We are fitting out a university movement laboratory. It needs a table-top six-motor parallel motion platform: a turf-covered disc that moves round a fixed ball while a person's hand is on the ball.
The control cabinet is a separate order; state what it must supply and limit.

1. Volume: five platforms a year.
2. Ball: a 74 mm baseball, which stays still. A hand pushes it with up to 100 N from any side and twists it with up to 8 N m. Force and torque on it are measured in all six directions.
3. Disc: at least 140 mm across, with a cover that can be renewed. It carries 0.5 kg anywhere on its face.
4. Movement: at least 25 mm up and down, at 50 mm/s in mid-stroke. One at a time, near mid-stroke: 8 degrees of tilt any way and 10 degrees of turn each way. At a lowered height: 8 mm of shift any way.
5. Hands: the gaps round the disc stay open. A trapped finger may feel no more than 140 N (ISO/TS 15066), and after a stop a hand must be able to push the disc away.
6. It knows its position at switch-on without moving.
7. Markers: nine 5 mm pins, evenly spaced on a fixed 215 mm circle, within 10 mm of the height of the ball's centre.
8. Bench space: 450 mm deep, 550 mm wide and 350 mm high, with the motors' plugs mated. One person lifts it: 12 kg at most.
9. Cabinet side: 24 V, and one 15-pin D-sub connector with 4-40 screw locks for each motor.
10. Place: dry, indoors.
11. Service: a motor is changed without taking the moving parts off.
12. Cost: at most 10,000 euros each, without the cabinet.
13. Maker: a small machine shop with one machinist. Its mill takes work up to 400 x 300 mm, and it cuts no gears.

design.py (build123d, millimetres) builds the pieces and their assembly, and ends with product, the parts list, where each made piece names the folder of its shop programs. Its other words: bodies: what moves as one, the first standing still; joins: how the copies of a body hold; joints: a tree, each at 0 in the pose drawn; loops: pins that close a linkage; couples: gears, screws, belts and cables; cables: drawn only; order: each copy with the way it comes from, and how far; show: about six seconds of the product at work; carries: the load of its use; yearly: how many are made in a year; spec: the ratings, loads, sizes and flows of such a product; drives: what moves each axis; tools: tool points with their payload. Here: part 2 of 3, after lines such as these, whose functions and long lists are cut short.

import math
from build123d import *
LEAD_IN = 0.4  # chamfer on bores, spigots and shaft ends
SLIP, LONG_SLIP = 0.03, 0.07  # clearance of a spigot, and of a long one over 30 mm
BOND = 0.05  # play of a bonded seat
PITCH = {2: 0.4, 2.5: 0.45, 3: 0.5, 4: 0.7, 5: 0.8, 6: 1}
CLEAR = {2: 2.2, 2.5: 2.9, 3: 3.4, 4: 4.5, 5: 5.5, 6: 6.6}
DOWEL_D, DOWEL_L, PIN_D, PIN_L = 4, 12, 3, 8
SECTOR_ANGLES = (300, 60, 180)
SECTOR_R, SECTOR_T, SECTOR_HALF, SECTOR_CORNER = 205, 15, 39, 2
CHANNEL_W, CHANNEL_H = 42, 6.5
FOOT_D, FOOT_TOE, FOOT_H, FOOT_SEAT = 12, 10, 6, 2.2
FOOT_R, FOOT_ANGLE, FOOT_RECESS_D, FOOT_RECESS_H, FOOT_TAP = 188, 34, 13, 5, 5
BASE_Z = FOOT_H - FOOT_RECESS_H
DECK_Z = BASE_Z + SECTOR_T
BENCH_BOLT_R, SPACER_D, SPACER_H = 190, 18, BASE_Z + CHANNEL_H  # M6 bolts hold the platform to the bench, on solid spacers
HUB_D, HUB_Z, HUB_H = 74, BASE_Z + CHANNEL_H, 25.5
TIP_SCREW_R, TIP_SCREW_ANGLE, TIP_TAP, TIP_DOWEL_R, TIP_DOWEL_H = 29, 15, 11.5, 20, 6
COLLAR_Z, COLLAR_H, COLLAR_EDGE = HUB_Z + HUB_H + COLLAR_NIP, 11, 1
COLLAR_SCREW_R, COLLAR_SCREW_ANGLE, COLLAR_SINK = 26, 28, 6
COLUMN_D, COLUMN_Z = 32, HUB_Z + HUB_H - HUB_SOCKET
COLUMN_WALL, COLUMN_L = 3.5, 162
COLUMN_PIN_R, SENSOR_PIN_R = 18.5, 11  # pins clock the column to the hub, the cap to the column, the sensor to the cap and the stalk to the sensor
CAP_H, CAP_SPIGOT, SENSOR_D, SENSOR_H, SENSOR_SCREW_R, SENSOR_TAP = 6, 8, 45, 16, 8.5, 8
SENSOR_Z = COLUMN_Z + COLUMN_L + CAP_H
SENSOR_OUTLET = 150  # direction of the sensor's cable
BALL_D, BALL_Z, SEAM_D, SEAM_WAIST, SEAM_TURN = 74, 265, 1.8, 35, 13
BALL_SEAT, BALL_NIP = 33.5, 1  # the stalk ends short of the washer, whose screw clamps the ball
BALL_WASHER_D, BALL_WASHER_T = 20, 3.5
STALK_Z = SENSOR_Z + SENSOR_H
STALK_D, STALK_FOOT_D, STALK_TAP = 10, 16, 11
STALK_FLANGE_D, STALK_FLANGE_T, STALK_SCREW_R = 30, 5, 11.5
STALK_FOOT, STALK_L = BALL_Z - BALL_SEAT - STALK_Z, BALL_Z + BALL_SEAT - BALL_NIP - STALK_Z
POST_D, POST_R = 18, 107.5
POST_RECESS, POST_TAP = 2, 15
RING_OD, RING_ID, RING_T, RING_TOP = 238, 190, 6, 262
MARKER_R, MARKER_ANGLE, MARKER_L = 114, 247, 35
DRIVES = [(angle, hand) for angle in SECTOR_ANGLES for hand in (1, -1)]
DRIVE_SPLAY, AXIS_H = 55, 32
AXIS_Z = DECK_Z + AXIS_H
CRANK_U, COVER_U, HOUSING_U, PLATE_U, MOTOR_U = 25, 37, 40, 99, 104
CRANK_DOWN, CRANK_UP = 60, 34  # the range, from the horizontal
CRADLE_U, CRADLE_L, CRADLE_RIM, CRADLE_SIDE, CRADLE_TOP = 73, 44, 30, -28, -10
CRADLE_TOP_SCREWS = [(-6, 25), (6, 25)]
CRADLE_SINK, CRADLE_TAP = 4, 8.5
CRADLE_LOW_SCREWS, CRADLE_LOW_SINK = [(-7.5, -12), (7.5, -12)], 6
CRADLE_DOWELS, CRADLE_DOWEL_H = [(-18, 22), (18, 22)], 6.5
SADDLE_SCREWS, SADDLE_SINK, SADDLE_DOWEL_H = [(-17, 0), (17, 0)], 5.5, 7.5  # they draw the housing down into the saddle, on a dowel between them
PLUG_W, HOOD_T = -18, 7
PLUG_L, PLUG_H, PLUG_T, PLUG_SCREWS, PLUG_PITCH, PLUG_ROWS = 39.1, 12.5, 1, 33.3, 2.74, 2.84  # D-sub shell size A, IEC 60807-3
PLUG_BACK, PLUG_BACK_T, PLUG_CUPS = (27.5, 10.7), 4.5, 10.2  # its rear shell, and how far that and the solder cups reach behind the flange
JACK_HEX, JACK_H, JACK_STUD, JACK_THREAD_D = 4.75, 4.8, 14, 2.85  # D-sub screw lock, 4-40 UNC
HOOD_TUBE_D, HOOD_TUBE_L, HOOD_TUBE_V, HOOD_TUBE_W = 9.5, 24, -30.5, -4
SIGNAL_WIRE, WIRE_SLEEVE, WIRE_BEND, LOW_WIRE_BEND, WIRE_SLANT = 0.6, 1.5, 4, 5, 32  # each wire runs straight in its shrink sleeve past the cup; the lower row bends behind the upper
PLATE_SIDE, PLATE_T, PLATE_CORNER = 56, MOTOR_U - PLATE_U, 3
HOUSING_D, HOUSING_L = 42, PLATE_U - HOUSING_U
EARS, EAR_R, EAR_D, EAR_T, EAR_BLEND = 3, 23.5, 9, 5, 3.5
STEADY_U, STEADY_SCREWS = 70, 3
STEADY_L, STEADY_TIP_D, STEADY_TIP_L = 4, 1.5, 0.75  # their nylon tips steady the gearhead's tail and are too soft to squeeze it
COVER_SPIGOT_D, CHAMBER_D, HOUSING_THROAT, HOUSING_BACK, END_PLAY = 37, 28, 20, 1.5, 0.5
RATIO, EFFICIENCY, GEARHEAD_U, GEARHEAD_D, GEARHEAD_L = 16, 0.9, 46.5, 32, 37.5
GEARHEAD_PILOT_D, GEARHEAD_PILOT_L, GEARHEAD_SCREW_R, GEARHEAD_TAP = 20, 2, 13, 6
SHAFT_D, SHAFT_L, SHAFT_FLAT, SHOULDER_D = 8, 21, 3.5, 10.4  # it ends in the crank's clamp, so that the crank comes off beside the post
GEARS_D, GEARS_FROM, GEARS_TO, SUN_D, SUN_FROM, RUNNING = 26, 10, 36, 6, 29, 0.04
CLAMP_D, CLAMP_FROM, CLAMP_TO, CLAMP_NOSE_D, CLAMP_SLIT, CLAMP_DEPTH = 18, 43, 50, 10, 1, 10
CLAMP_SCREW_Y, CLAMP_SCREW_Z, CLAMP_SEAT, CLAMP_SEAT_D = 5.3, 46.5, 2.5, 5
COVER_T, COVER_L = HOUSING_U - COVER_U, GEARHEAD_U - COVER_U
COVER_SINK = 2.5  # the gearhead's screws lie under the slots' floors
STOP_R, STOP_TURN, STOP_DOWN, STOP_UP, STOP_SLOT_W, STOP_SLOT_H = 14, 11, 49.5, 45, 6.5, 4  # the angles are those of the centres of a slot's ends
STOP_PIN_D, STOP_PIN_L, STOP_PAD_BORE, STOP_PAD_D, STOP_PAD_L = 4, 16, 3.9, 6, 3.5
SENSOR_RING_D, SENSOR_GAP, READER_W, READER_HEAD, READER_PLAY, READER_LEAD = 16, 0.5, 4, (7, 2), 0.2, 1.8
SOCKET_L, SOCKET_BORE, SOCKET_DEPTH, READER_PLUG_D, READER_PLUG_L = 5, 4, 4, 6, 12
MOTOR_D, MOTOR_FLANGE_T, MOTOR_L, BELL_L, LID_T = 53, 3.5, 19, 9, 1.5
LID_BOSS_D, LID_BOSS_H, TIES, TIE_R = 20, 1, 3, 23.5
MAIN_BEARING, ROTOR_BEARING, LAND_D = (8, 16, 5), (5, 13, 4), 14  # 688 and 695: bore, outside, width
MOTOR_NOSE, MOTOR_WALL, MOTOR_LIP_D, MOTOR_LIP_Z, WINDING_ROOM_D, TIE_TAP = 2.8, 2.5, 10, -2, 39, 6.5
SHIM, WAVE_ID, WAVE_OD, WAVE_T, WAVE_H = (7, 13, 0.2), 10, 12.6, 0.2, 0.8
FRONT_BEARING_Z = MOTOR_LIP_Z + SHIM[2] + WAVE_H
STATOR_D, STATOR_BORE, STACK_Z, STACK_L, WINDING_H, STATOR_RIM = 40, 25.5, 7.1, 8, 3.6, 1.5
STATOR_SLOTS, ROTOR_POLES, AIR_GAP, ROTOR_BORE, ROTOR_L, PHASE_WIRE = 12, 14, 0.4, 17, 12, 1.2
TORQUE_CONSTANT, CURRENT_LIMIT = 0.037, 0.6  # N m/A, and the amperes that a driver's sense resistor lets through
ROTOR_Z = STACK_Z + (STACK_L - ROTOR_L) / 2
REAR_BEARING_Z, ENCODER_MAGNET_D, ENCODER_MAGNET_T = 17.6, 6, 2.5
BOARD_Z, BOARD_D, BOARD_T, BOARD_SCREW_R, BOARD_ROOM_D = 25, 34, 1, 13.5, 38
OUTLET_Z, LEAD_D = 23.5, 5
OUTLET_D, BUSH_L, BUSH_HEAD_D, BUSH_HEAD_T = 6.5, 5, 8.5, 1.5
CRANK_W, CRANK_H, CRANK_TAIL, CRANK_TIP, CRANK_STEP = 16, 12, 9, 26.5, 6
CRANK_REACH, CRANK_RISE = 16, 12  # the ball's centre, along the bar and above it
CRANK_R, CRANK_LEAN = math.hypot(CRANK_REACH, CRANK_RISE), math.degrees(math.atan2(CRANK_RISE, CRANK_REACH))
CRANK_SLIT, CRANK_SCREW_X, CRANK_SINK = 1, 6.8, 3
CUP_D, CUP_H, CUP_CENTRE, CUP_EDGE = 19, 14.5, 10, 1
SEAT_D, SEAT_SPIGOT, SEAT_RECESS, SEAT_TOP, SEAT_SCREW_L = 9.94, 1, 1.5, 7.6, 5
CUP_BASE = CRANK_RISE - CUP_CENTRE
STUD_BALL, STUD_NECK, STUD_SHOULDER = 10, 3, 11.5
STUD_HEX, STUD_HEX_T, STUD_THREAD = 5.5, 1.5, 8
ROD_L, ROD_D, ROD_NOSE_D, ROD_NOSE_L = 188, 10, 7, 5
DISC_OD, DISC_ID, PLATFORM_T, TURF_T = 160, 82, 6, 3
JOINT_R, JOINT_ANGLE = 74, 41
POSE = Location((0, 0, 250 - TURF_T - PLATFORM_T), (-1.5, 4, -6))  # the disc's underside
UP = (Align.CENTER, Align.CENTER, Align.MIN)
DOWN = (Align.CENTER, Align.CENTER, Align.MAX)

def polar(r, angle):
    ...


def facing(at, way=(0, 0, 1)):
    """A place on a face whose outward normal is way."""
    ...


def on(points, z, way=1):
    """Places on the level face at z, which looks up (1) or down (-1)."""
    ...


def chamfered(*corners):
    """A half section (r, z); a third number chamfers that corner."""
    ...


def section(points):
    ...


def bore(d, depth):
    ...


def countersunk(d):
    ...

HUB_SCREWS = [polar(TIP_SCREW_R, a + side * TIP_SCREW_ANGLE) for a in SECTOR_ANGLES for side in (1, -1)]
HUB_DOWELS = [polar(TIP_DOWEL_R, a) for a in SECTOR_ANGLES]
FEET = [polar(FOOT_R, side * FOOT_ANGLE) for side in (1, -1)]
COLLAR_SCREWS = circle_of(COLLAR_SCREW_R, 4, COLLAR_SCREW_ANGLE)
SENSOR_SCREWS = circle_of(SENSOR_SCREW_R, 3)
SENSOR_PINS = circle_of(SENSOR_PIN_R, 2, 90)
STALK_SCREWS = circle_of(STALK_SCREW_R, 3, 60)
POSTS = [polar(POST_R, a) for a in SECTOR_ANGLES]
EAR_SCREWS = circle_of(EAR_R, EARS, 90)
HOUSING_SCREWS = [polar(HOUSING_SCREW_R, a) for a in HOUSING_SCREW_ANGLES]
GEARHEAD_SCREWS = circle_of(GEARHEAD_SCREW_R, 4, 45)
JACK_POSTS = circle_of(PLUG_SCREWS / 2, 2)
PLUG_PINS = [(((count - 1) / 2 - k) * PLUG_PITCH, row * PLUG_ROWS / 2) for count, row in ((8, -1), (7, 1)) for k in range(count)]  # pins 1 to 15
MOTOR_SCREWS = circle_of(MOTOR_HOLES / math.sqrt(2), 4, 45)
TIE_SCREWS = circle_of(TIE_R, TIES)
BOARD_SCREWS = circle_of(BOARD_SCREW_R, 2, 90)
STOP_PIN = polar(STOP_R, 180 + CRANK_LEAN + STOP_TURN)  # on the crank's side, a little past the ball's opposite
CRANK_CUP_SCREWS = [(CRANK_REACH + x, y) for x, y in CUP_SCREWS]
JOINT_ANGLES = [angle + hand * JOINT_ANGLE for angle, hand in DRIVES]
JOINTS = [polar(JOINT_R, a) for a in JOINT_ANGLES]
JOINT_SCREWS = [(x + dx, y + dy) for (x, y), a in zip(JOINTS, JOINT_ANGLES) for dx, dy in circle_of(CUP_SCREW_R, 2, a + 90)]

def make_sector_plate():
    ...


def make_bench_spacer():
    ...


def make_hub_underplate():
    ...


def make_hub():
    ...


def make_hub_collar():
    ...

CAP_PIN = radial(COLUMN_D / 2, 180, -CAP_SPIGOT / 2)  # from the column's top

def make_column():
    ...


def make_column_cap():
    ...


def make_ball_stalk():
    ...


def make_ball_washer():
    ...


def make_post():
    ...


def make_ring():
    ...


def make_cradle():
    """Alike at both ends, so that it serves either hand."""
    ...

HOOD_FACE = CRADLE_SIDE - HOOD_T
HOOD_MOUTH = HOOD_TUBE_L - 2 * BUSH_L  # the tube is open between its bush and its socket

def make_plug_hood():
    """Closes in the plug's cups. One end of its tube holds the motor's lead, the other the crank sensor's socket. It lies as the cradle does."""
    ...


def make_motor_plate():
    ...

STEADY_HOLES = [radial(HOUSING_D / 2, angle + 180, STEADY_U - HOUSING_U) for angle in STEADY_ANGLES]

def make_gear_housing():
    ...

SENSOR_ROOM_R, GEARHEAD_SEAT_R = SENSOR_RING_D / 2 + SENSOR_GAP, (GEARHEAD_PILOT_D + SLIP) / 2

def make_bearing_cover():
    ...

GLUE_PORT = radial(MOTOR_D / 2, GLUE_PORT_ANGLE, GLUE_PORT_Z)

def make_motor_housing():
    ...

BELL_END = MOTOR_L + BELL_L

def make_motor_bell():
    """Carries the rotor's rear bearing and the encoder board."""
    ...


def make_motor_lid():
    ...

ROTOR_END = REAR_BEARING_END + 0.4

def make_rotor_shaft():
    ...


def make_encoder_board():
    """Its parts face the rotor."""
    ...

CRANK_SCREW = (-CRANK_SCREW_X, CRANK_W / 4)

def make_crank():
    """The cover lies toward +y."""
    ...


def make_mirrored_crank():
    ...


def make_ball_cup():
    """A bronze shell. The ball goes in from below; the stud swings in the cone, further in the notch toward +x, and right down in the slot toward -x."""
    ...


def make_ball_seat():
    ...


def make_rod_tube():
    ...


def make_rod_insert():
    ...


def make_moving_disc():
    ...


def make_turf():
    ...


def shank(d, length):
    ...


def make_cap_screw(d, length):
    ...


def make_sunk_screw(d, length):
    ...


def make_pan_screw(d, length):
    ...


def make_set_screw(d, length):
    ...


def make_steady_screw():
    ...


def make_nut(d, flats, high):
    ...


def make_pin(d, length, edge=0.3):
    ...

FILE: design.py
def make_sleeve(inside, outside, length):
    with BuildPart() as sleeve:
        Cylinder(outside / 2, length, align=UP)
        Cylinder(inside / 2, length, align=UP, mode=Mode.SUBTRACT)
    return sleeve.part


def make_bearing_rings(inside, outside, width):
    part = inside + (outside - inside) * 0.32
    with BuildPart() as inner:
        revolve(section(chamfered((inside / 2, 0, 0.3), (part / 2, 0), (part / 2, width), (inside / 2, width, 0.3))), Axis.Z)
    with BuildPart() as outer:  # with balls and shields
        revolve(section(chamfered((part / 2 + 0.05, 0.3), (outside / 2 - 1.2, 0.3), (outside / 2 - 1.2, 0), (outside / 2, 0, 0.3), (outside / 2, width, 0.3),
                                  (outside / 2 - 1.2, width), (outside / 2 - 1.2, width - 0.3), (part / 2 + 0.05, width - 0.3))), Axis.Z)
    return inner.part, outer.part


def make_gearhead_case():
    with BuildPart() as case:
        revolve(section(chamfered((SHOULDER_D / 2 + RUNNING / 2, -GEARHEAD_PILOT_L), (GEARHEAD_PILOT_D / 2, -GEARHEAD_PILOT_L, 0.3), (GEARHEAD_PILOT_D / 2, 0), (GEARHEAD_D / 2, 0, 0.3),
                                  (GEARHEAD_D / 2, GEARHEAD_L, LEAD_IN), (CLAMP_NOSE_D / 2 + END_PLAY, GEARHEAD_L), (CLAMP_NOSE_D / 2 + END_PLAY, GEARS_TO),
                                  (GEARS_D / 2 + END_PLAY, GEARS_TO), (GEARS_D / 2 + END_PLAY, GEARS_FROM), (SHOULDER_D / 2 + RUNNING / 2, GEARS_FROM))), Axis.Z)
        with Locations(*on(GEARHEAD_SCREWS, 0, -1)):
            bore(3, GEARHEAD_TAP)
    return case.part


def make_gearhead_output():
    """The flat lies on the crank's radius, +x; the crank stops at its end, the sensor's ring at the shoulder."""
    shoulder, front, back = HOUSING_U - GEARHEAD_U, GEARS_FROM + RUNNING / 2, GEARS_TO - RUNNING / 2
    with BuildPart() as shaft:
        revolve(section(chamfered((0, -SHAFT_L), (SHAFT_D / 2, -SHAFT_L, LEAD_IN), (SHAFT_D / 2, shoulder), (SHOULDER_D / 2, shoulder), (SHOULDER_D / 2, front),
                                  (GEARS_D / 2, front), (GEARS_D / 2, back), (SUN_D / 2 + END_PLAY, back), (SUN_D / 2 + END_PLAY, SUN_FROM - END_PLAY), (0, SUN_FROM - END_PLAY))), Axis.Z)
        with Locations((SHAFT_FLAT + 1, 0, CRANK_U + CRANK_W / 2 - GEARHEAD_U)):
            Box(2, SHAFT_D, CRANK_W, align=DOWN, mode=Mode.SUBTRACT)
    return shaft.part


CLAMP_SCREWS = [((CLAMP_SEAT, side * CLAMP_SCREW_Y, CLAMP_SCREW_Z), (1, 0, 0)) for side in (1, -1)]


def make_gearhead_input():
    """The first sun with its slit clamp hub."""
    with BuildPart() as hub:
        revolve(section(chamfered((0, SUN_FROM), (SUN_D / 2, SUN_FROM), (SUN_D / 2, GEARS_TO + END_PLAY), (CLAMP_NOSE_D / 2, GEARS_TO + END_PLAY), (CLAMP_NOSE_D / 2, CLAMP_FROM),
                                  (CLAMP_D / 2, CLAMP_FROM, LEAD_IN), (CLAMP_D / 2, CLAMP_TO, LEAD_IN), (ROTOR_BEARING[0] / 2, CLAMP_TO, LEAD_IN),
                                  (ROTOR_BEARING[0] / 2, CLAMP_TO - CLAMP_DEPTH), (0, CLAMP_TO - CLAMP_DEPTH))), Axis.Z)
        with Locations((0, 0, CLAMP_TO)):
            Box(CLAMP_SLIT, CLAMP_D, CLAMP_DEPTH, align=DOWN, mode=Mode.SUBTRACT)
        with Locations(*[facing(*screw) for screw in CLAMP_SCREWS]):
            Cylinder(CLAMP_SEAT_D / 2, CLAMP_D, align=UP, mode=Mode.SUBTRACT)
            bore(CLEAR[2.5], CLAMP_SEAT)
            bore(2.5, CLAMP_D)
    return hub.part


def make_crank_sensor():
    """The reader; it lies as the cover does, with its head against the rim."""
    with BuildPart() as reader:
        with BuildSketch():
            with Locations((0, -HOUSING_D / 2)):
                Rectangle(READER_W, HOUSING_D / 2 - SENSOR_ROOM_R, align=(Align.CENTER, Align.MIN))
                Rectangle(*READER_HEAD, align=(Align.CENTER, Align.MAX))
        extrude(amount=COVER_T)
    return reader.part


SOCKET_KEY = (1, 1.2)


def make_crank_socket():
    stem = (OUTLET_D - BOND) / 2
    with BuildPart() as socket:
        revolve(section(chamfered((0, -SOCKET_L), (stem, -SOCKET_L, 0.3), (stem, 0), (BUSH_HEAD_D / 2, 0), (BUSH_HEAD_D / 2, BUSH_HEAD_T, 0.3), (0, BUSH_HEAD_T))), Axis.Z)
        with Locations((0, 0, BUSH_HEAD_T)):
            bore(SOCKET_BORE, SOCKET_DEPTH)
            countersunk(SOCKET_BORE + 2 * LEAD_IN)
        with Locations((SOCKET_BORE / 2, 0, BUSH_HEAD_T)):
            Box(*SOCKET_KEY, SOCKET_DEPTH, align=DOWN, mode=Mode.SUBTRACT)
    return socket.part


def make_crank_plug():
    nose = SOCKET_DEPTH - END_PLAY
    with BuildPart() as plug:
        revolve(section(chamfered((0, -nose), (SOCKET_BORE / 2, -nose, 0.3), (SOCKET_BORE / 2, 0), (READER_PLUG_D / 2, 0), (READER_PLUG_D / 2, READER_PLUG_L, 1.5), (0, READER_PLUG_L))), Axis.Z)
        with Locations((SOCKET_BORE / 2, 0, 0)):
            Box(*[size - READER_PLAY for size in SOCKET_KEY], nose - 1, align=DOWN)
    return plug.part


def make_jack_post():
    with BuildPart() as post:
        revolve(section(chamfered(*shank(3, JACK_STUD), (1.5, 0), (0, 0))), Axis.Z)
        with BuildSketch():
            RegularPolygon(JACK_HEX / 2, 6, major_radius=False)
        extrude(amount=JACK_H)
        with Locations((0, 0, JACK_H)):
            bore(JACK_THREAD_D, JACK_H - 0.8)
    return post.part


def make_foot():
    with BuildPart() as foot:
        Cone(FOOT_TOE / 2, FOOT_D / 2, FOOT_H, align=DOWN)
        fillet(foot.edges().group_by(Axis.Z)[0], 0.8)
        bore(3.3, FOOT_H)
        with Locations((0, 0, -FOOT_SEAT)):
            bore(6.8, FOOT_H)
        with Locations((0, 0, 1 - FOOT_SEAT)):  # the moulded-in washer
            bore(8.4, 1)
    return foot.part


def make_foot_washer():
    with BuildPart() as washer:
        with Locations((0, 0, 1 - FOOT_SEAT)):
            Cylinder(4.2, 1, align=DOWN)
            bore(3.3, 1)
    return washer.part


WINDING_OUT, WINDING_IN = STATOR_D / 2 - STATOR_RIM, STATOR_BORE / 2 + 1.3
WINDING_R = (WINDING_OUT + WINDING_IN) / 2


def make_stator_stack():
    with BuildPart() as stack:
        with BuildSketch():
            Circle(STATOR_D / 2)
            Circle(STATOR_BORE / 2, mode=Mode.SUBTRACT)
            with PolarLocations(STATOR_BORE / 2, STATOR_SLOTS):
                Rectangle(2.4, 1.2, mode=Mode.SUBTRACT)
        extrude(amount=STACK_L)
    return stack.part


def make_stator_windings():
    with BuildPart() as windings:
        for foot, crown in ((0, -WINDING_H), (STACK_L, STACK_L + WINDING_H)):
            revolve(section(chamfered((WINDING_IN, foot), (WINDING_OUT, foot), (WINDING_OUT, crown, 1), (WINDING_IN, crown, 1))), Axis.Z)
            with Locations((0, 0, crown)):
                with PolarLocations(WINDING_R, STATOR_SLOTS):
                    Box(WINDING_OUT - WINDING_IN + 2, 0.8, 1.5 * WINDING_H, mode=Mode.SUBTRACT)
    return windings.part


def make_hall_board():
    top = STACK_L + WINDING_H
    with BuildPart() as board:
        with BuildSketch(Plane.XY.offset(top)):
            Circle(WINDING_R + 2)
            Circle(STATOR_BORE / 2 + 0.4, mode=Mode.SUBTRACT)
            Rectangle(STATOR_D, STATOR_D, align=(Align.MAX, Align.CENTER), mode=Mode.SUBTRACT)
        extrude(amount=1.2)
        with Locations(*[Rot(0, 0, k * 240 / ROTOR_POLES) * Pos(STATOR_BORE / 2 + 0.65, 0, STACK_L + 0.2) for k in (-1, 0, 1)]):
            Box(1, 2.8, WINDING_H + 0.6, align=UP)
    return board.part


def make_magnet_rotor():
    outer = STATOR_BORE / 2 - AIR_GAP
    with BuildPart() as rotor:
        with BuildSketch():
            Circle(outer)
            Circle(ROTOR_BORE / 2, mode=Mode.SUBTRACT)
            with PolarLocations(outer, ROTOR_POLES):
                Rectangle(outer - ROTOR_BORE / 2, 0.5, mode=Mode.SUBTRACT)
        extrude(amount=ROTOR_L)
    return rotor.part


def make_wave_washer():
    rise = (WAVE_H - WAVE_T) / 2
    edges = [Edge.make_spline([(*polar(d / 2, a), rise + polar(rise, 3 * a)[0]) for a in range(0, 360, 10)], periodic=True) for d in (WAVE_ID, WAVE_OD)]
    with BuildPart() as washer:
        extrude(Face.make_surface_from_curves(*edges), amount=WAVE_T, dir=(0, 0, 1))
    return washer.part


def make_lead_bush():
    """Bonded to the lead and into the bell or the hood, it takes a pull off the wires."""
    stem = (OUTLET_D - BOND) / 2
    with BuildPart() as bush:
        revolve(section(chamfered((LEAD_D / 2, -BUSH_L), (stem, -BUSH_L, 0.3), (stem, 0), (BUSH_HEAD_D / 2, 0), (BUSH_HEAD_D / 2, BUSH_HEAD_T, 0.7), (LEAD_D / 2, BUSH_HEAD_T))), Axis.Z)
    return bush.part


def make_drive_plug():
    """DA-15 to IEC 60807-3: shell and pins above the flange, insulator and solder cups below."""
    with BuildPart() as plug:
        with BuildSketch():
            RectangleRounded(PLUG_L, PLUG_H, 1)
            with Locations(*JACK_POSTS):
                Circle(1.55, mode=Mode.SUBTRACT)
        extrude(amount=PLUG_T)
        with BuildSketch(Plane.XY.offset(PLUG_T)) as shell:
            Trapezoid(26.9, 9.2, 80)
            fillet(shell.vertices(), 2.5)
            offset(amount=-0.5, mode=Mode.SUBTRACT)
            with Locations(*PLUG_PINS):
                Circle(0.5)
        extrude(amount=5.5)
        with BuildSketch():
            RectangleRounded(*PLUG_BACK, 2)
        extrude(amount=-PLUG_BACK_T)
        with Locations(*PLUG_PINS):
            Cylinder(0.8, PLUG_CUPS, align=DOWN)
    return plug.part


def make_ball_stud():
    with BuildPart() as stud:
        Sphere(STUD_BALL / 2)
        Cylinder(STUD_NECK / 2, STUD_SHOULDER, align=UP)
        with BuildSketch(Plane.XY.offset(STUD_SHOULDER)):
            RegularPolygon(STUD_HEX / 2, 6, major_radius=False)
        extrude(amount=-STUD_HEX_T)
        with Locations((0, 0, STUD_SHOULDER)):
            Cylinder(2, STUD_THREAD, align=UP)
    return stud.part


def make_force_sensor():
    with BuildPart() as sensor:
        revolve(section(chamfered((0, 0), (SENSOR_D / 2, 0, 0.5), (SENSOR_D / 2, SENSOR_H - 3, 0.5), (STALK_FLANGE_D / 2, SENSOR_H - 3), (STALK_FLANGE_D / 2, SENSOR_H, 0.5), (0, SENSOR_H))), Axis.Z)
        with Locations(facing((*polar(SENSOR_D / 2 - 1, SENSOR_OUTLET), SENSOR_H / 2 - 1), (*polar(1, SENSOR_OUTLET), 0))):
            Cylinder(2.5, 5, align=UP)
        with Locations(*on(SENSOR_SCREWS, 0, -1), *on(STALK_SCREWS, SENSOR_H)):
            bore(3, SENSOR_TAP)
        with Locations(*on(SENSOR_PINS, 0, -1), *on(SENSOR_PINS, SENSOR_H)):
            bore(PIN_D + SLIP, PIN_L / 2 + 1)
            countersunk(PIN_D + SLIP + 2 * LEAD_IN)
    return sensor.part


SENSOR_PLUG_D, SENSOR_PLUG_L = 10, 32  # M8 plug to IEC 61076-2-104


def make_sensor_plug():
    with BuildPart() as plug:
        revolve(section([(0, 0), (2.5, 0), (3.5, 9), (SENSOR_PLUG_D / 2, 10), (SENSOR_PLUG_D / 2, SENSOR_PLUG_L - 6), (4, SENSOR_PLUG_L - 6), (4, SENSOR_PLUG_L), (0, SENSOR_PLUG_L)]), Axis.Z)
        with Locations((0, 0, SENSOR_PLUG_L)):
            bore(5.8, 5)
    return plug.part


def make_ball():
    """A solid ball with its seam, drilled for the stalk and spot-faced at both ends."""
    a, b = (BALL_D + SEAM_WAIST) / 4, (BALL_D - SEAM_WAIST) / 4
    turns = [2 * math.pi * k / 48 for k in range(48)]
    seam = [(a * math.cos(t) + b * math.cos(3 * t), a * math.sin(t) - b * math.sin(3 * t), 2 * math.sqrt(a * b) * math.sin(2 * t)) for t in turns]
    lie = Rot(0, 0, SEAM_TURN) * Rot(90, 0, 0) * Rot(0, 0, -45)
    path = Edge.make_spline([(lie * Pos(p)).position for p in seam], periodic=True)
    with BuildPart() as ball:
        Sphere(BALL_D / 2)
        for k in range(4):
            stretch = path.trim(k / 4, (k + 1) / 4)
            with BuildSketch(Plane(stretch @ 0, z_dir=stretch % 0)):
                Circle(SEAM_D / 2)
            sweep(path=stretch, mode=Mode.SUBTRACT)
        Cylinder(STALK_D / 2 + 0.1, BALL_D, mode=Mode.SUBTRACT)
        with Locations(*[facing((0, 0, side * BALL_SEAT), (0, 0, -side)) for side in (1, -1)]):
            bore(BALL_WASHER_D + 0.4, BALL_D)
    return ball.part


# ================================================================ Where the pieces stand
def spot(place, x=0, y=0, z=0):
    return (place * Pos(x, y, z)).position


def way(place, x=0, y=0, z=1):
    return spot(place, x, y, z) - place.position


class Leg:
    """One drive with its crank and rod. axis has z along u and x along v; upright has z along u and y up."""

    def __init__(self, index):
        angle, self.hand = DRIVES[index]
        self.index, self.number = index, index + 1
        self.u = Vector(*polar(1, angle + self.hand * DRIVE_SPLAY), 0)
        self.v = Vector(*polar(1, angle + self.hand * (DRIVE_SPLAY - 90)), 0)
        self.origin = Vector(*polar(POST_R, angle), AXIS_Z)
        self.axis = Location(Plane(self.origin, x_dir=self.v, z_dir=self.u))
        self.upright = self.axis * Rot(0, 0, 90 + 90 * self.hand)
        self.cradle = Location(Plane(self.at(CRADLE_U), x_dir=self.u * -self.hand, z_dir=(0, 0, 1)))
        self.plug = self.cradle * Pos(0, HOOD_FACE, PLUG_W) * Rot(90, 0, 0)
        self.inlet, self.socket = (facing(self.at(CRADLE_U + end * HOOD_TUBE_L / 2, HOOD_TUBE_V, HOOD_TUBE_W), self.u * end) for end in (1, -1))
        self.cover, self.housing, self.gearhead = (self.upright * Pos(0, 0, u) for u in (COVER_U, HOUSING_U, GEARHEAD_U))
        self.plate, self.motor = self.upright * Pos(0, 0, PLATE_U), self.axis * Pos(0, 0, MOTOR_U)
        self.lift = self.solve(POSE)
        along, above = polar(1, self.lift - CRANK_LEAN)
        self.crank = Location(Plane(self.at(CRANK_U), x_dir=self.toward(0, -along, above), z_dir=self.toward(0, above, along)))
        self.cups = [self.crank * Pos(CRANK_REACH, 0, CUP_BASE), POSE * Rot(0, 0, JOINT_ANGLES[index]) * Pos(JOINT_R, 0, 0) * Rot(0, 0, 90 * self.hand) * Rot(180, 0, 0)]
        self.low, self.high = (spot(cup, z=CUP_CENTRE) for cup in self.cups)
        self.studs = [facing(self.low, self.high - self.low), facing(self.high, self.low - self.high)]
        self.shaft, self.clamp = self.station(GEARHEAD_U, 180 + self.hand * self.lift), self.gearhead * Rot(0, 0, 90)
        self.stop = self.crank * facing((STOP_PIN[0], -self.hand * (COVER_U + STOP_PAD_L - CRANK_U), STOP_PIN[1]), (0, self.hand, 0))  # the pin's tip
        self.crank_copy = f"{'Crank' if self.hand < 0 else 'Mirrored crank'}-{index // 2 + 1}"

    def toward(self, u, v=0, w=0):
        return self.u * u + self.v * v + Vector(0, 0, w)

    def at(self, u, v=0, w=0):
        return self.origin + self.toward(u, v, w)

    def station(self, u, turn=0):
        return self.axis * Pos(0, 0, u) * Rot(0, 0, turn)

    def solve(self, pose):
        """The crank's angle above the horizontal that holds the disc at pose."""
        reach = spot(pose, *JOINTS[self.index], -CUP_CENTRE) - self.at(CRANK_U)
        out, up = -reach.dot(self.v), reach.Z
        return math.degrees(math.asin((reach.length**2 + CRANK_R**2 - ROD_L**2) / (2 * CRANK_R * math.hypot(out, up))) - math.atan2(out, up))

    def copies(self, piece, each=1):
        return [f"{piece}-{self.index * each + k + 1}" for k in range(each)]

    def copy(self, piece):
        return self.copies(piece)[0]


LEGS = [Leg(k) for k in range(len(DRIVES))]
SECTORS = [Rot(0, 0, angle) * Pos(0, 0, BASE_Z) for angle in SECTOR_ANGLES]
SENSOR_PLUG = facing((-250, -121, SENSOR_PLUG_D / 2), (-1, -0.2, 0))


def on_legs(place, spots):
    return [place(leg) * s for leg in LEGS for s in spots]


if __name__ == "__main__":
    sector, spacer, post, cradle, hood, plate = make_sector_plate(), make_bench_spacer(), make_post(), make_cradle(), make_plug_hood(), make_motor_plate()
    housing, cover = make_gear_housing(), make_bearing_cover()
    gearhead, shaft, clamp = make_gearhead_case(), make_gearhead_output(), make_gearhead_input()
    motor, bell, lid, rotor_shaft, board = make_motor_housing(), make_motor_bell(), make_motor_lid(), make_rotor_shaft(), make_encoder_board()
    crank, mirrored_crank = make_crank(), make_mirrored_crank()
    cup, seat, tube, insert, stud = make_ball_cup(), make_ball_seat(), make_rod_tube(), make_rod_insert(), make_ball_stud()
    stack, windings, hall_board, rotor = make_stator_stack(), make_stator_windings(), make_hall_board(), make_magnet_rotor()
    main_inner, main_outer = make_bearing_rings(*MAIN_BEARING)
    front_inner, front_outer = make_bearing_rings(*ROTOR_BEARING)
    dowel, pin, stop_pin = make_pin(DOWEL_D, DOWEL_L, 0.4), make_pin(PIN_D, PIN_L), make_pin(STOP_PIN_D, STOP_PIN_L)
    encoder_magnet, pad = make_pin(ENCODER_MAGNET_D, ENCODER_MAGNET_T, 0.15), make_sleeve(STOP_PAD_BORE, STOP_PAD_D, STOP_PAD_L)
    reader, sensor_ring, socket, reader_plug = make_crank_sensor(), make_sleeve(SHAFT_D + BOND, SENSOR_RING_D, COVER_T), make_crank_socket(), make_crank_plug()
    foot, foot_washer, bush, plug, jack_post = make_foot(), make_foot_washer(), make_lead_bush(), make_drive_plug(), make_jack_post()
    caps = {size: make_cap_screw(*size) for size in ((2.5, 8), (2.5, 12), (3, 8), (3, 10), (3, 12), (3, 20), (4, 16), (4, 25), (5, 12), (6, 20))}
    sunk = {size: make_sunk_screw(*size) for size in ((2.5, 10), (3, 8), (4, 12), (5, 12), (5, 16), (5, 25))}
    pans = {size: make_pan_screw(*size) for size in ((2, 3), (3, 6), (3, 8), (3, 12), (3, 16), (3, MARKER_L))}
    steady_screw, seat_screw = make_steady_screw(), make_set_screw(5, SEAT_SCREW_L)
    behind_seat = facing((0, 0, -SEAT_SPIGOT - SEAT_SCREW_L), (0, 0, -1))
    shim, wave_washer = make_sleeve(*SHIM), make_wave_washer()
    front_seat, rear_seat = Pos(0, 0, FRONT_BEARING_Z), Pos(0, 0, REAR_BEARING_Z)
    feet = [place * Pos(x, y, FOOT_RECESS_H) for place in SECTORS for x, y in FEET]

    assembly = Compound(children=[
        *[place * sector for place in SECTORS],  # Sector plate
        Pos(0, 0, HUB_Z) * make_hub(),  # Hub-1
        Pos(0, 0, BASE_Z) * make_hub_underplate(),  # Hub underplate-1
        *[place * sunk[5, 25] for place in on(HUB_SCREWS, BASE_Z, -1)],  # Hub screw
        *[Pos(x, y, DECK_Z + TIP_DOWEL_H - DOWEL_L) * dowel for x, y in HUB_DOWELS],  # Hub dowel
        *[place * Pos(BENCH_BOLT_R, 0, -BASE_Z) * spacer for place in SECTORS],  # Bench spacer
        *[place * foot for place in feet],  # Foot
        *[place * foot_washer for place in feet],  # Foot washer
        *[place * facing((0, 0, -FOOT_SEAT), (0, 0, -1)) * pans[3, 6] for place in feet],  # Foot screw
        Pos(0, 0, COLLAR_Z) * make_hub_collar(),  # Hub collar-1
        *[place * caps[5, 12] for place in on(COLLAR_SCREWS, COLLAR_Z + COLLAR_H - COLLAR_SINK)],  # Collar screw
        Pos(COLUMN_PIN_R, 0, COLUMN_Z - PIN_L / 2) * pin,  # Column pin-1
        Pos(0, 0, COLUMN_Z) * make_column(),  # Column-1
        Pos(0, 0, COLUMN_Z + COLUMN_L) * make_column_cap(),  # Column cap-1
        Pos(0, 0, COLUMN_Z + COLUMN_L) * CAP_PIN * Pos(0, 0, -PIN_L) * pin,  # Cap pin-1
        *[place * pin for place in on(SENSOR_PINS, SENSOR_Z - PIN_L / 2)],  # Sensor pin
        Pos(0, 0, SENSOR_Z) * make_force_sensor(),  # Force sensor-1
        *[place * caps[3, 20] for place in on(SENSOR_SCREWS, SENSOR_Z - CAP_H - CAP_SPIGOT, -1)],  # Sensor screw
        SENSOR_PLUG * make_sensor_plug(),  # Sensor plug-1
        Pos(0, 0, STALK_Z) * make_ball_stalk(),  # Ball stalk-1
        *[place * pin for place in on(SENSOR_PINS, STALK_Z - PIN_L / 2)],  # Stalk pin
        *[place * caps[3, 12] for place in on(STALK_SCREWS, STALK_Z + STALK_FLANGE_T)],  # Stalk screw
        Pos(0, 0, BALL_Z) * make_ball(),  # Ball-1
        Pos(0, 0, BALL_Z + BALL_SEAT) * make_ball_washer(),  # Ball washer-1
        Pos(0, 0, BALL_Z + BALL_SEAT + BALL_WASHER_T) * sunk[5, 12],  # Ball screw-1
        *[Pos(x, y, DECK_Z - POST_RECESS) * post for x, y in POSTS],  # Post
        *[place * caps[6, 20] for place in on(POSTS, BASE_Z + CHANNEL_H, -1)],  # Post screw
        Pos(0, 0, RING_TOP - RING_T) * make_ring(),  # Ring-1
        *[place * sunk[5, 16] for place in on(POSTS, RING_TOP)],  # Ring screw
        facing((*polar(MARKER_R, MARKER_ANGLE), RING_TOP - MARKER_L), (0, 0, -1)) * pans[3, MARKER_L],  # Marker screw-1
        facing((*polar(MARKER_R, MARKER_ANGLE), RING_TOP - RING_T), (0, 0, -1)) * make_nut(3, 5.5, 2.4),  # Marker lock nut-1
        *[leg.cradle * cradle for leg in LEGS],  # Cradle
        *[place * dowel for place in on_legs(lambda leg: leg.cradle, on(CRADLE_DOWELS, -AXIS_H - CRADLE_DOWEL_H))],  # Cradle dowel
        *[place * caps[4, 25] for place in on_legs(lambda leg: leg.cradle, on(CRADLE_TOP_SCREWS, CRADLE_TOP - CRADLE_SINK))],  # Cradle top screw
        *[place * caps[4, 16] for place in on_legs(lambda leg: leg.cradle, on(CRADLE_LOW_SCREWS, CRADLE_LOW_SINK - SECTOR_T - AXIS_H, -1))],  # Cradle bottom screw
        *[leg.cradle * Pos(0, 0, -HOUSING_D / 2 - SADDLE_DOWEL_H) * dowel for leg in LEGS],  # Saddle dowel
        *[place * caps[3, 10] for place in on_legs(lambda leg: leg.cradle, on(SADDLE_SCREWS, SADDLE_SINK - AXIS_H, -1))],  # Saddle screw
        *[leg.cradle * hood for leg in LEGS],  # Plug hood
        *[leg.plug * plug for leg in LEGS],  # Drive plug
        *[place * jack_post for place in on_legs(lambda leg: leg.plug, on(JACK_POSTS, PLUG_T))],  # Jack post
        *[leg.inlet * bush for leg in LEGS],  # Hood bush
        *[leg.socket * socket for leg in LEGS],  # Crank sensor socket
        *[leg.socket * Pos(0, 0, BUSH_HEAD_T) * reader_plug for leg in LEGS],  # Crank sensor plug
        *[leg.plate * plate for leg in LEGS],  # Motor plate
        *[place * sunk[4, 12] for place in on_legs(lambda leg: leg.plate, on(HOUSING_SCREWS, PLATE_T))],  # Plate screw
        *[leg.housing * housing for leg in LEGS],  # Gear housing
        *[leg.cover * cover for leg in LEGS],  # Bearing cover
        *[place * sunk[3, 8] for place in on_legs(lambda leg: leg.cover, on(EAR_SCREWS, 0, -1))],  # Cover screw
        *[leg.gearhead * gearhead for leg in LEGS],  # Gearhead case
        *[leg.shaft * shaft for leg in LEGS],  # Gearhead output
        *[leg.clamp * clamp for leg in LEGS],  # Gearhead input
        *[place * pans[3, 8] for place in on_legs(lambda leg: leg.cover, on(GEARHEAD_SCREWS, STOP_SLOT_H + COVER_SINK, -1))],  # Gearhead screw
        *[place * Pos(0, 0, STEADY_L - (HOUSING_D - GEARHEAD_D) / 2) * steady_screw for place in on_legs(lambda leg: leg.housing, STEADY_HOLES)],  # Steady screw
        *[leg.cover * reader for leg in LEGS],  # Crank sensor
        *[leg.cover * sensor_ring for leg in LEGS],  # Crank sensor ring
        *[leg.clamp * facing(*screw) * caps[2.5, 8] for leg in LEGS for screw in CLAMP_SCREWS],  # Clamp screw
        *[leg.motor * motor for leg in LEGS],  # Motor housing
        *[place * pans[3, 12] for place in on_legs(lambda leg: leg.motor, on(MOTOR_SCREWS, MOTOR_FLANGE_T))],  # Motor screw
        *[leg.motor * GLUE_PORT * pans[3, 6] for leg in LEGS],  # Glue port screw
        *[leg.motor * Pos(0, 0, STACK_Z) * stack for leg in LEGS],  # Stator stack
        *[leg.motor * Pos(0, 0, STACK_Z) * windings for leg in LEGS],  # Stator windings
        *[leg.motor * Pos(0, 0, STACK_Z) * hall_board for leg in LEGS],  # Hall board
        *[leg.motor * Pos(0, 0, ROTOR_Z) * rotor for leg in LEGS],  # Magnet rotor
        *[leg.motor * rotor_shaft for leg in LEGS],  # Rotor shaft
        *[leg.motor * Pos(0, 0, MOTOR_LIP_Z) * shim for leg in LEGS],  # Bearing shim
        *[leg.motor * Pos(0, 0, FRONT_BEARING_Z - WAVE_H) * wave_washer for leg in LEGS],  # Wave washer
        *[leg.motor * front_seat * front_outer for leg in LEGS],  # Front bearing outer
        *[leg.motor * front_seat * front_inner for leg in LEGS],  # Front bearing inner
        *[leg.motor * rear_seat * main_outer for leg in LEGS],  # Rear bearing outer
        *[leg.motor * rear_seat * main_inner for leg in LEGS],  # Rear bearing inner
        *[leg.motor * Pos(0, 0, ROTOR_END - ENCODER_MAGNET_T) * encoder_magnet for leg in LEGS],  # Encoder magnet
        *[leg.motor * bell for leg in LEGS],  # Motor bell
        *[leg.motor * Pos(0, 0, BOARD_Z + BOARD_T) * Rot(180, 0, 0) * board for leg in LEGS],  # Encoder board
        *[place * pans[2, 3] for place in on_legs(lambda leg: leg.motor, on(BOARD_SCREWS, BOARD_Z + BOARD_T))],  # Board screw
        *[leg.motor * facing((-MOTOR_D / 2, 0, OUTLET_Z), (-1, 0, 0)) * bush for leg in LEGS],  # Lead bush
        *[leg.motor * Pos(0, 0, BELL_END) * lid for leg in LEGS],  # Motor lid
        *[place * pans[3, 16] for place in on_legs(lambda leg: leg.motor, on(TIE_SCREWS, BELL_END + LID_T))],  # Tie screw
        *[leg.crank * crank for leg in LEGS if leg.hand < 0],  # Crank
        *[leg.crank * mirrored_crank for leg in LEGS if leg.hand > 0],  # Mirrored crank
        *[leg.crank * Pos(CRANK_SCREW[0], -leg.hand * CRANK_SCREW[1], CRANK_H / 2 - CRANK_SINK) * caps[3, 8] for leg in LEGS],  # Crank screw
        *[leg.stop * stop_pin for leg in LEGS],  # Stop pin
        *[leg.stop * pad for leg in LEGS],  # Stop pad
        *[place * cup for leg in LEGS for place in leg.cups],  # Ball cup
        *[place * seat for leg in LEGS for place in leg.cups],  # Ball seat
        *[place * behind_seat * seat_screw for leg in LEGS for place in leg.cups],  # Seat screw
        *[place * caps[2.5, 12] for place in on_legs(lambda leg: leg.crank, on(CRANK_CUP_SCREWS, -CRANK_H / 2, -1))],  # Lower cup screw
        *[place * stud for leg in LEGS for place in leg.studs],  # Ball stud
        *[place * Pos(0, 0, STUD_SHOULDER) * insert for leg in LEGS for place in leg.studs],  # Rod insert
        *[leg.studs[0] * Pos(0, 0, STUD_SHOULDER + ROD_NOSE_L) * tube for leg in LEGS],  # Rod tube
        POSE * make_moving_disc(),  # Moving disc-1

        *[POSE * place * sunk[2.5, 10] for place in on(JOINT_SCREWS, PLATFORM_T)],  # Upper cup screw
        POSE * Pos(0, 0, PLATFORM_T) * make_turf(),  # Turf-1
    ])


# ================================================================ Product
GREY, WHITE, RED, BLACK = "#c2c2b2 paint", "#f6f4ee paint", "#e0282c paint", "#241e22 paint"
ALUMINIUM, STRONG_ALUMINIUM = "aluminium 6061-T6", "aluminium 7075-T6"
STAINLESS = "stainless steel 303"  # not magnetic: the rotor's shaft carries the encoder's magnet
GEARHEAD = (f"low-backlash planetary gearhead {GEARHEAD_D}, two stages, {RATIO} to 1, back-drivable, 15 arcmin, 4 N m, 10 N m in a crash, "
            "two output ball bearings for 200 N, clamp hub for a 5 mm shaft, greased for life")
CRANK_SENSOR = "absolute magnetic angle sensor, ring 16 x 8 x 3 and side reader with lead, 12 bit PWM, 5 V 15 mA"
FRAMELESS = "frameless brushless motor 40 x 8 with flying leads, 24 V, 0.1 N m at 2.7 A, Hall sensors"
RUBBER_FOOT = "rubber foot 12 x 6, screw hole M3, 3 kg"
MADE = {
    "Sector plate": (ALUMINIUM, GREY), "Hub": (ALUMINIUM, GREY), "Hub underplate": (ALUMINIUM, GREY), "Hub collar": (ALUMINIUM, GREY),
    "Column": (ALUMINIUM, GREY), "Column cap": (ALUMINIUM, GREY), "Ball stalk": (ALUMINIUM, "aluminium"), "Ball washer": (STAINLESS, "stainless steel"),
    "Post": (ALUMINIUM, "aluminium"), "Ring": (ALUMINIUM, "aluminium"), "Bench spacer": (ALUMINIUM, "aluminium"),
    "Cradle": (ALUMINIUM, WHITE), "Motor plate": (ALUMINIUM, WHITE), "Gear housing": (ALUMINIUM, WHITE), "Bearing cover": (ALUMINIUM, WHITE),
    "Plug hood": ("PA12", "#f1ead8 plastic"),
    "Motor housing": (ALUMINIUM, BLACK), "Motor bell": (ALUMINIUM, BLACK), "Motor lid": (ALUMINIUM, BLACK), "Rotor shaft": (STAINLESS, "stainless steel"), "Encoder board": ("FR4", "green"),
    "Crank": (STRONG_ALUMINIUM, WHITE), "Mirrored crank": (STRONG_ALUMINIUM, WHITE), "Ball cup": ("phosphor bronze", RED), "Ball seat": ("acetal (POM)", "white plastic"),
    "Rod tube": (ALUMINIUM, RED), "Rod insert": (ALUMINIUM, RED), "Moving disc": (ALUMINIUM, RED),
    "Turf": ("felt", "#7d8a34 felt"),
}
STANDARD = {
    "Hub screw": "ISO10642 M5x25", "Hub dowel": "ISO2338 4x12", "Foot screw": "ISO7045 M3x6", "Collar screw": "ISO4762 M5x12",
    "Column pin": "ISO2338 3x8", "Cap pin": "ISO2338 3x8", "Sensor pin": "ISO2338 3x8", "Stalk pin": "ISO2338 3x8", "Stalk screw": "ISO4762 M3x12",
    "Sensor screw": "ISO4762 M3x20", "Ball screw": "ISO10642 M5x12", "Post screw": "ISO4762 M6x20", "Ring screw": "ISO10642 M5x16", "Marker screw": "ISO7045 M3x35",
    "Marker lock nut": "ISO4032 M3", "Cradle dowel": "ISO2338 4x12", "Cradle top screw": "ISO4762 M4x25", "Cradle bottom screw": "ISO4762 M4x16",
    "Saddle dowel": "ISO2338 4x12", "Saddle screw": "ISO4762 M3x10",
    "Plate screw": "ISO10642 M4x12", "Cover screw": "ISO10642 M3x8", "Gearhead screw": "ISO7045 M3x8", "Clamp screw": "ISO4762 M2.5x8",
    "Motor screw": "ISO7045 M3x12", "Glue port screw": "ISO7045 M3x6", "Board screw": "ISO7045 M2x3", "Tie screw": "ISO7045 M3x16", "Crank screw": "ISO4762 M3x8",
    "Lower cup screw": "ISO4762 M2.5x12", "Upper cup screw": "ISO10642 M2.5x10",
    "Seat screw": "ISO4026 M5x5",  # with a nylon locking patch, so that it stays set
    "Rear bearing outer": "BEARING 688", "Rear bearing inner": "BEARING 688", "Front bearing outer": "BEARING 695", "Front bearing inner": "BEARING 695",
    "Encoder magnet": "MAGNET 6x2.5",  # magnetised across
}


def unit(name, material, finish, grams, **more):
    return {"bought": name, "material": material, "finish": finish, "grams": grams, **more}


def thread(male, d, start, end):
    return {"male": male, "d": d, "pitch": PITCH[d], "from": start, "to": end}


pieces = {name: {"folder": name.lower().replace(" ", "_"), "material": material, "finish": finish} for name, (material, finish) in MADE.items()}
pieces["Ball stalk"]["threads"] = [thread(False, 5, [0, 0, STALK_L], [0, 0, STALK_L - STALK_TAP])]
pieces |= {name: {"bought": size} | ({"finish": "zinc steel"} if name.endswith("screw") else {}) for name, size in STANDARD.items()}
pieces |= {
    "Foot": unit(RUBBER_FOOT, "rubber", "black rubber", 0.54),
    "Foot washer": unit(RUBBER_FOOT, "zinc steel", "zinc steel", 0.37),
    "Force sensor": unit("six-axis force and torque sensor 45 x 16, 500 N and 20 N m, overload 1000 N and 40 N m, 5 V 0.3 W, with cable", "aluminium", "aluminium", 65,
                         threads=[*[thread(False, 3, [x, y, 0], [x, y, SENSOR_TAP]) for x, y in SENSOR_SCREWS],
                                  *[thread(False, 3, [x, y, SENSOR_H], [x, y, SENSOR_H - SENSOR_TAP]) for x, y in STALK_SCREWS]]),
    "Sensor plug": unit("M8 cable plug, 4 pins, moulded on", "TPU", "grey plastic", 6),
    "Ball": unit("baseball 74, solid core, drilled", "cork, in leather", "#ebe0c6 felt", 140),
    "Drive plug": unit("D-sub plug DA-15, solder cups, 5 A a pin", "steel shell, PBT insulator", "#dccfa8 plastic", 8),
    "Jack post": unit("D-sub female screw lock 4-40 UNC, hexagon 4.75 x 4.8, stud M3 x 14", "brass", "nickel", 1.2, threads=[thread(True, 3, [0, 0, 0], [0, 0, -JACK_STUD])]),
    "Gearhead case": unit(GEARHEAD, "steel", "steel", 110, threads=[thread(False, 3, [x, y, 0], [x, y, GEARHEAD_TAP]) for x, y in GEARHEAD_SCREWS]),
    "Gearhead output": unit(GEARHEAD, "hardened steel", "ground steel", 90),
    "Gearhead input": unit(GEARHEAD, "steel", "blackened steel", 15, threads=[thread(False, 2.5, [-CLAMP_SLIT / 2, y, z], [-7, y, z]) for (_, y, z), _ in CLAMP_SCREWS]),
    "Steady screw": unit("nylon-tipped socket set screw M3 x 4", "steel, 45H", "black steel", 0.11, threads=[thread(True, 3, [0, 0, 0], [0, 0, STEADY_TIP_L - STEADY_L])]),
    "Crank sensor": unit(CRANK_SENSOR, "PBT", "black plastic", 0.4),
    "Crank sensor ring": unit(CRANK_SENSOR, "neodymium", "nickel", 3.4),
    "Crank sensor socket": unit("subminiature round socket, 3 pins, keyed, with wires", "PA66", "white plastic", 0.4),
    "Crank sensor plug": unit("subminiature round plug, 3 pins, keyed, moulded on", "PA66", "white plastic", 0.5),
    "Stop pin": unit("hardened dowel pin 4 m6 x 16, steel, ISO 8734", "hardened steel, 60 HRC", "ground steel", 1.6),
    "Stop pad": unit("polyurethane buffer sleeve 6 x 3.5, tight on a 4 mm pin, 95 Shore A", "TPU", "#8a6a3a plastic", 0.07),
    "Stator stack": unit(FRAMELESS, "laminated silicon steel", "steel", 29.5),
    "Stator windings": unit(FRAMELESS, "copper, potted", "copper", 30),
    "Hall board": unit(FRAMELESS, "glass-epoxy board", "green", 1.5),
    "Magnet rotor": unit(FRAMELESS, "steel ring with neodymium magnets", "nickel", 22.4),
    "Bearing shim": unit("shim ring 7 x 13 x 0.2, steel, DIN 988", "steel", "steel", 0.15),
    "Wave washer": unit("wave spring washer for bearing 624, 12.6 x 10 x 0.2, 15 N", "spring steel", "bright steel", 0.072, flexible=True),
    **{name: unit("flanged rubber cable sleeve for a 6.5 mm hole, cable 5", "rubber", finish, 0.15) for name, finish in (("Lead bush", "grey rubber"), ("Hood bush", "white rubber"))},
    "Ball stud": unit("ball stud 10, M4 x 8, hardened and polished", "hardened steel, 60 HRC", "steel", 5.6, threads=[thread(True, 4, [0, 0, STUD_SHOULDER], [0, 0, STUD_SHOULDER + STUD_THREAD])]),
}


def put(copies, source=None, travel=30):
    step = {"put": [copies] if isinstance(copies, str) else list(copies)}
    return step if source is None else step | {"from": list(source), "travel": travel}


def swung(stud, cup):
    """A stud passes through its cup upright, and is then swung over."""
    return {"turn": {"at": list(stud.position), "axis": list(way(stud).cross(way(cup)).normalized()), "angle": way(stud).get_angle(way(cup))}}


def numbered(piece, count):
    return [f"{piece}-{k + 1}" for k in range(count)]


ABOVE, BELOW = (0, 0, 1), (0, 0, -1)
bodies = {"frame": [], "disc": ["Moving disc-1", "Turf-1", *numbered("Upper cup screw", len(JOINT_SCREWS))]}
# Screws and studs go in with medium thread-locking compound; the ball joints are greased.
joins = [["Turf-1", "Moving disc-1", "glue"]]  # peelable tape, which lifts for the cups' screws
joins += [["Column cap-1", "Column-1", "glue"], ["Ball-1", "Ball stalk-1", "glue"], *[[f"Bench spacer-{k}", f"Sector plate-{k}", "glue"] for k in (1, 2, 3)], *[[dowel, "Hub-1", "press"] for dowel in [*numbered("Hub dowel", 3), "Column pin-1"]],
          *[[pin, "Column cap-1", "press"] for pin in ["Cap pin-1", *numbered("Sensor pin", 2)]], *[[pin, "Ball stalk-1", "press"] for pin in numbered("Stalk pin", 2)]]
joints, loops, couples, drives, cables = [], [], [], [], []
order = [
    {"group": "base", "steps": [
        put("Hub-1"), put(numbered("Hub dowel", 3), BELOW), put(numbered("Sector plate", 3), BELOW), put("Hub underplate-1", BELOW), put(numbered("Hub screw", 6), BELOW), put(numbered("Bench spacer", 3), BELOW),
        *[put([f"Foot-{k}", f"Foot washer-{k}"], BELOW) for k in range(1, 7)], put(numbered("Foot screw", 6), BELOW), put(numbered("Cradle dowel", 12), ABOVE)]},
    put("@base"),
    put("Column pin-1", ABOVE), put("Column-1", ABOVE), put("Hub collar-1", ABOVE, 180), put(numbered("Collar screw", 4), ABOVE),
    {"group": "stalk", "steps": [put("Ball stalk-1"), put(numbered("Stalk pin", 2), BELOW)]},
    {"group": "sensor head", "steps": [put("Column cap-1"), put(numbered("Sensor pin", 2), ABOVE), put("Force sensor-1", ABOVE), put(numbered("Sensor screw", 3), BELOW),
                                       put("@stalk", ABOVE), put(numbered("Stalk screw", 3), ABOVE, 100)]},
    put("@sensor head", ABOVE), put("Cap pin-1", way(CAP_PIN)), put("Sensor plug-1", ABOVE),
]
linkage = []

for leg in LEGS:
    n, one, some = leg.number, leg.copy, leg.copies
    crank_name, rod_name, rotor_name = f"crank {n}", f"rod {n}", f"rotor {n}"
    cups, seats, seat_screws, studs, inserts = (some(piece, 2) for piece in ("Ball cup", "Ball seat", "Seat screw", "Ball stud", "Rod insert"))
    stator = [one("Stator stack"), one("Stator windings"), one("Hall board")]
    case, output, hub = one("Gearhead case"), one("Gearhead output"), one("Gearhead input")
    out, back, axis = leg.u, -leg.u, list(leg.u * leg.hand)

    bodies[crank_name] = [leg.crank_copy, one("Crank screw"), output, one("Crank sensor ring"), one("Stop pin"), one("Stop pad"), cups[0], seats[0], seat_screws[0], *some("Lower cup screw", 2)]
    bodies[rotor_name] = [one("Rotor shaft"), one("Magnet rotor"), one("Front bearing inner"), one("Rear bearing inner"), one("Encoder magnet"), hub, *some("Clamp screw", 2)]
    bodies[rod_name] = [one("Rod tube"), *inserts, *studs]
    bodies["disc"] += [cups[1], seats[1], seat_screws[1]]

    joins += [[a, b, "press"] for a, b in (
        *[(dowel, f"Sector plate-{leg.index // 2 + 1}") for dowel in some("Cradle dowel", 2)], (one("Saddle dowel"), one("Cradle")),
        (one("Stop pin"), leg.crank_copy), (one("Crank sensor plug"), one("Crank sensor socket")), (one("Rear bearing outer"), one("Motor bell")),
        (one("Front bearing inner"), one("Rotor shaft")), (one("Rear bearing inner"), one("Rotor shaft")))]
    joins += [[a, b, "glue"] for a, b in (
        (stator[0], one("Motor housing")), (one("Magnet rotor"), one("Rotor shaft")), (one("Encoder magnet"), one("Rotor shaft")), (one("Lead bush"), one("Motor bell")),
        (one("Hood bush"), one("Plug hood")), (one("Crank sensor socket"), one("Plug hood")), (one("Crank sensor"), one("Bearing cover")), (one("Crank sensor ring"), output),
        *[(insert, one("Rod tube")) for insert in inserts])]
    joins += [[one("Stop pad"), one("Stop pin"), "press"], [leg.crank_copy, output, "clamp"], [hub, one("Rotor shaft"), "clamp"]]

    # The controller's range is the same from the horizontal for every crank, and the padded stops lie just beyond it.
    # It also limits the disc's pose, to 10 mm of shift, 10 degrees of tilt and 12 of twist, and keeps it 3 mm from ball and ring,
    # which one crank run far alone would reach. Within these limits every leg stays over 15 degrees from its dead centre.
    # The crank sensors are absolute, so it knows that pose from switching on, and nothing moves to find a home.
    joints.append({"name": crank_name, "type": "hinge", "on": "frame", "moves": crank_name, "at": list(spot(leg.gearhead, z=GEARS_FROM / 2)), "axis": axis,
                   "range": [round(-CRANK_DOWN - leg.lift, 2), round(CRANK_UP - leg.lift, 2)]})
    joints.append({"name": rod_name, "type": "ball", "on": crank_name, "moves": rod_name, "at": list(leg.low), "axis": list(way(leg.studs[0]))})
    if n == 1:
        joints.append({"name": "disc", "type": "ball", "on": rod_name, "moves": "disc", "at": list(leg.high), "axis": list(way(leg.studs[0]))})
    else:
        loops.append({"between": [rod_name, "disc"], "type": "ball", "at": list(leg.high), "axis": list(way(leg.studs[0]))})
    joints.append({"name": rotor_name, "type": "hinge", "on": "frame", "moves": rotor_name, "at": list(spot(leg.motor, z=STACK_Z)), "axis": axis})
    couples.append({"follows": rotor_name, "drive": crank_name, "ratio": RATIO, "between": [hub, output], "unit": True})
    # The rated torque takes 0.56 A of the motor's 2.7, and full speed is 480 rpm. The driver's limit holds the peak just above it, for the fingers' sake.
    drives.append({"joint": crank_name, "by": [stator[0], one("Magnet rotor")], "rated": 0.3, "peak": round(TORQUE_CONSTANT * CURRENT_LIMIT * RATIO * EFFICIENCY, 2),
                   "speed": 180, "brake": False})

    order += [
        {"group": rotor_name, "steps": [put(one("Rotor shaft")), put(one("Magnet rotor"), out), put(one("Encoder magnet"), out),
                                        put([one("Front bearing outer"), one("Front bearing inner")], back)]},
        {"group": f"bell {n}", "steps": [put(one("Motor bell")), put([one("Rear bearing outer"), one("Rear bearing inner")], back), put(one("Lead bush"), -leg.v)]},
        {"group": f"motor {n}", "steps": [
            put(one("Motor housing")), put(one("Bearing shim"), out), put(one("Wave washer"), out), put(stator, out), put(one("Glue port screw"), way(leg.motor * GLUE_PORT)),
            put(f"@{rotor_name}", out, 50), put(f"@bell {n}", out), put(one("Encoder board"), out), put(some("Board screw", 2), out), put(one("Motor lid"), out), put(some("Tie screw", TIES), out)]},
        # The hood and its plug end the motor's lead: they are wired on the bench, and go on and come off with the motor.
        {"group": f"plug {n}", "steps": [put(one("Plug hood")), put(one("Hood bush"), out), put(one("Crank sensor socket"), back), put(one("Drive plug"), -leg.v)]},
        {"group": f"cradle {n}", "steps": [put(one("Cradle")), put(one("Saddle dowel"), ABOVE)]},
        {"group": f"drive {n}", "steps": [
            put(one("Bearing cover")), put([case, output, hub], out), put(some("Gearhead screw", 4), back), put([one("Crank sensor"), one("Crank sensor ring")], back),
            put(one("Gear housing"), out, 70), put(some("Cover screw", EARS), back),
            *[put(screw, way(leg.housing * hole)) for screw, hole in zip(some("Steady screw", STEADY_SCREWS), STEADY_HOLES)],
            put(one("Motor plate"), out), put(some("Plate screw", 4), out), put(f"@cradle {n}", BELOW), put(some("Saddle screw", 2), BELOW),
            put(f"@motor {n}", out, 40), put(some("Motor screw", 4), out, 40), put(some("Clamp screw", 2), ABOVE),
            put(f"@plug {n}", -leg.v), put(some("Jack post", 2), -leg.v), put(one("Crank sensor plug"), back, 8)]},
        put(f"@drive {n}", ABOVE, 80), put(some("Cradle top screw", 2), ABOVE, 50), put(some("Cradle bottom screw", 2), BELOW),
    ]
    rod_up, cup_down = way(leg.studs[0]), [way(cup, z=-1) for cup in leg.cups]
    linkage += [
        *[{"group": f"{end} joint {n}", "steps": [put(cups[k]), put(studs[k], cup_down[k]) | swung(leg.studs[k], leg.cups[k]), put(seats[k], cup_down[k])]} for k, end in enumerate(("lower", "upper"))],
        {"group": f"crank {n} with its stop", "steps": [put(leg.crank_copy), put(one("Stop pin"), out), put(one("Stop pad"), out), put(one("Crank screw"), -cup_down[0])]},
        {"group": f"leg {n}", "steps": [
            put(one("Rod tube")), put(inserts[0], -rod_up), put(inserts[1], rod_up), put(f"@lower joint {n}", -rod_up), put(f"@upper joint {n}", rod_up),
            put(f"@crank {n} with its stop", cup_down[0]), put(some("Lower cup screw", 2), cup_down[0]), put(seat_screws[0], cup_down[0])]},
        put(f"@leg {n}", back, CRANK_W / 2),
    ]

normal = way(POSE)
order += [
    *linkage,
    put("Moving disc-1", normal, 120), put(numbered("Upper cup screw", len(JOINT_SCREWS)), normal), put([leg.copies("Seat screw", 2)[1] for leg in LEGS], normal), put("Turf-1", normal, 120),
    put("Ball-1", ABOVE, 80), put("Ball washer-1", ABOVE), put("Ball screw-1", ABOVE),
    put(numbered("Post", 3), ABOVE, 260), put(numbered("Post screw", 3), BELOW),
    {"group": "ring", "steps": [put("Marker screw-1"), put("Marker lock nut-1", ABOVE, 40), put("Ring-1", ABOVE)]}, put("@ring", ABOVE, 90), put(numbered("Ring screw", 3), ABOVE),
]


def run(d, finish, *stations):
    return {"d": d, "finish": finish, "through": [["frame", list(point), list(Vector(heading).normalized())] for point, heading in stations]}


def to_cup(leg, pin, end, place):
    """A wire's stations in the hood: out of the lead (end 1) or the socket (-1) at place, slanting down, and round a half loop into the pin's cup."""
    x, row = PLUG_PINS[pin - 1]
    u, bend, slant = -leg.hand * x, WIRE_BEND if row > 0 else LOW_WIRE_BEND, (0, *polar(1, -WIRE_SLANT))
    mouth, aside = Vector(CRADLE_U + end * HOOD_MOUTH / 2, HOOD_TUBE_V, HOOD_TUBE_W), Vector(0, *place)
    cup = Vector(CRADLE_U + u, HOOD_FACE + PLUG_CUPS, PLUG_W + row)
    centre = cup + (0, WIRE_SLEEVE, bend)
    near = end * u > PLUG_PITCH / 2  # a cup on the wire's own side: it turns down at once
    turned = [(mouth + aside / 2 + (-end * WIRE_BEND, 0, 0) + Vector(slant) * WIRE_BEND, slant)] if near else []
    loop = [(centre + (0, *polar(bend, angle)), (0, *polar(1, angle - 90))) for angle in (90 - WIRE_SLANT, -WIRE_SLANT / 2, -90)]
    return [(mouth + aside, (-end, 0, 0)), *turned, *loop, (cup, (0, -1, 0))]


# The wires in a hood: diameter, end of the tube, the circle on which they leave it, and their pins
HOOD_WIRES = [(PHASE_WIRE, 1, 0.7, {11: "red", 12: "yellow", 13: "black"}),
              (SIGNAL_WIRE, 1, 1.65, {1: "blue", 2: "blue", 3: "blue", 4: "orange", 6: "grey", 7: "grey", 8: "grey", 9: "green", 10: "brown", 14: "brown", 15: "green"}),
              (SIGNAL_WIRE, -1, 0.7, {4: "orange", 5: "white", 10: "brown"})]
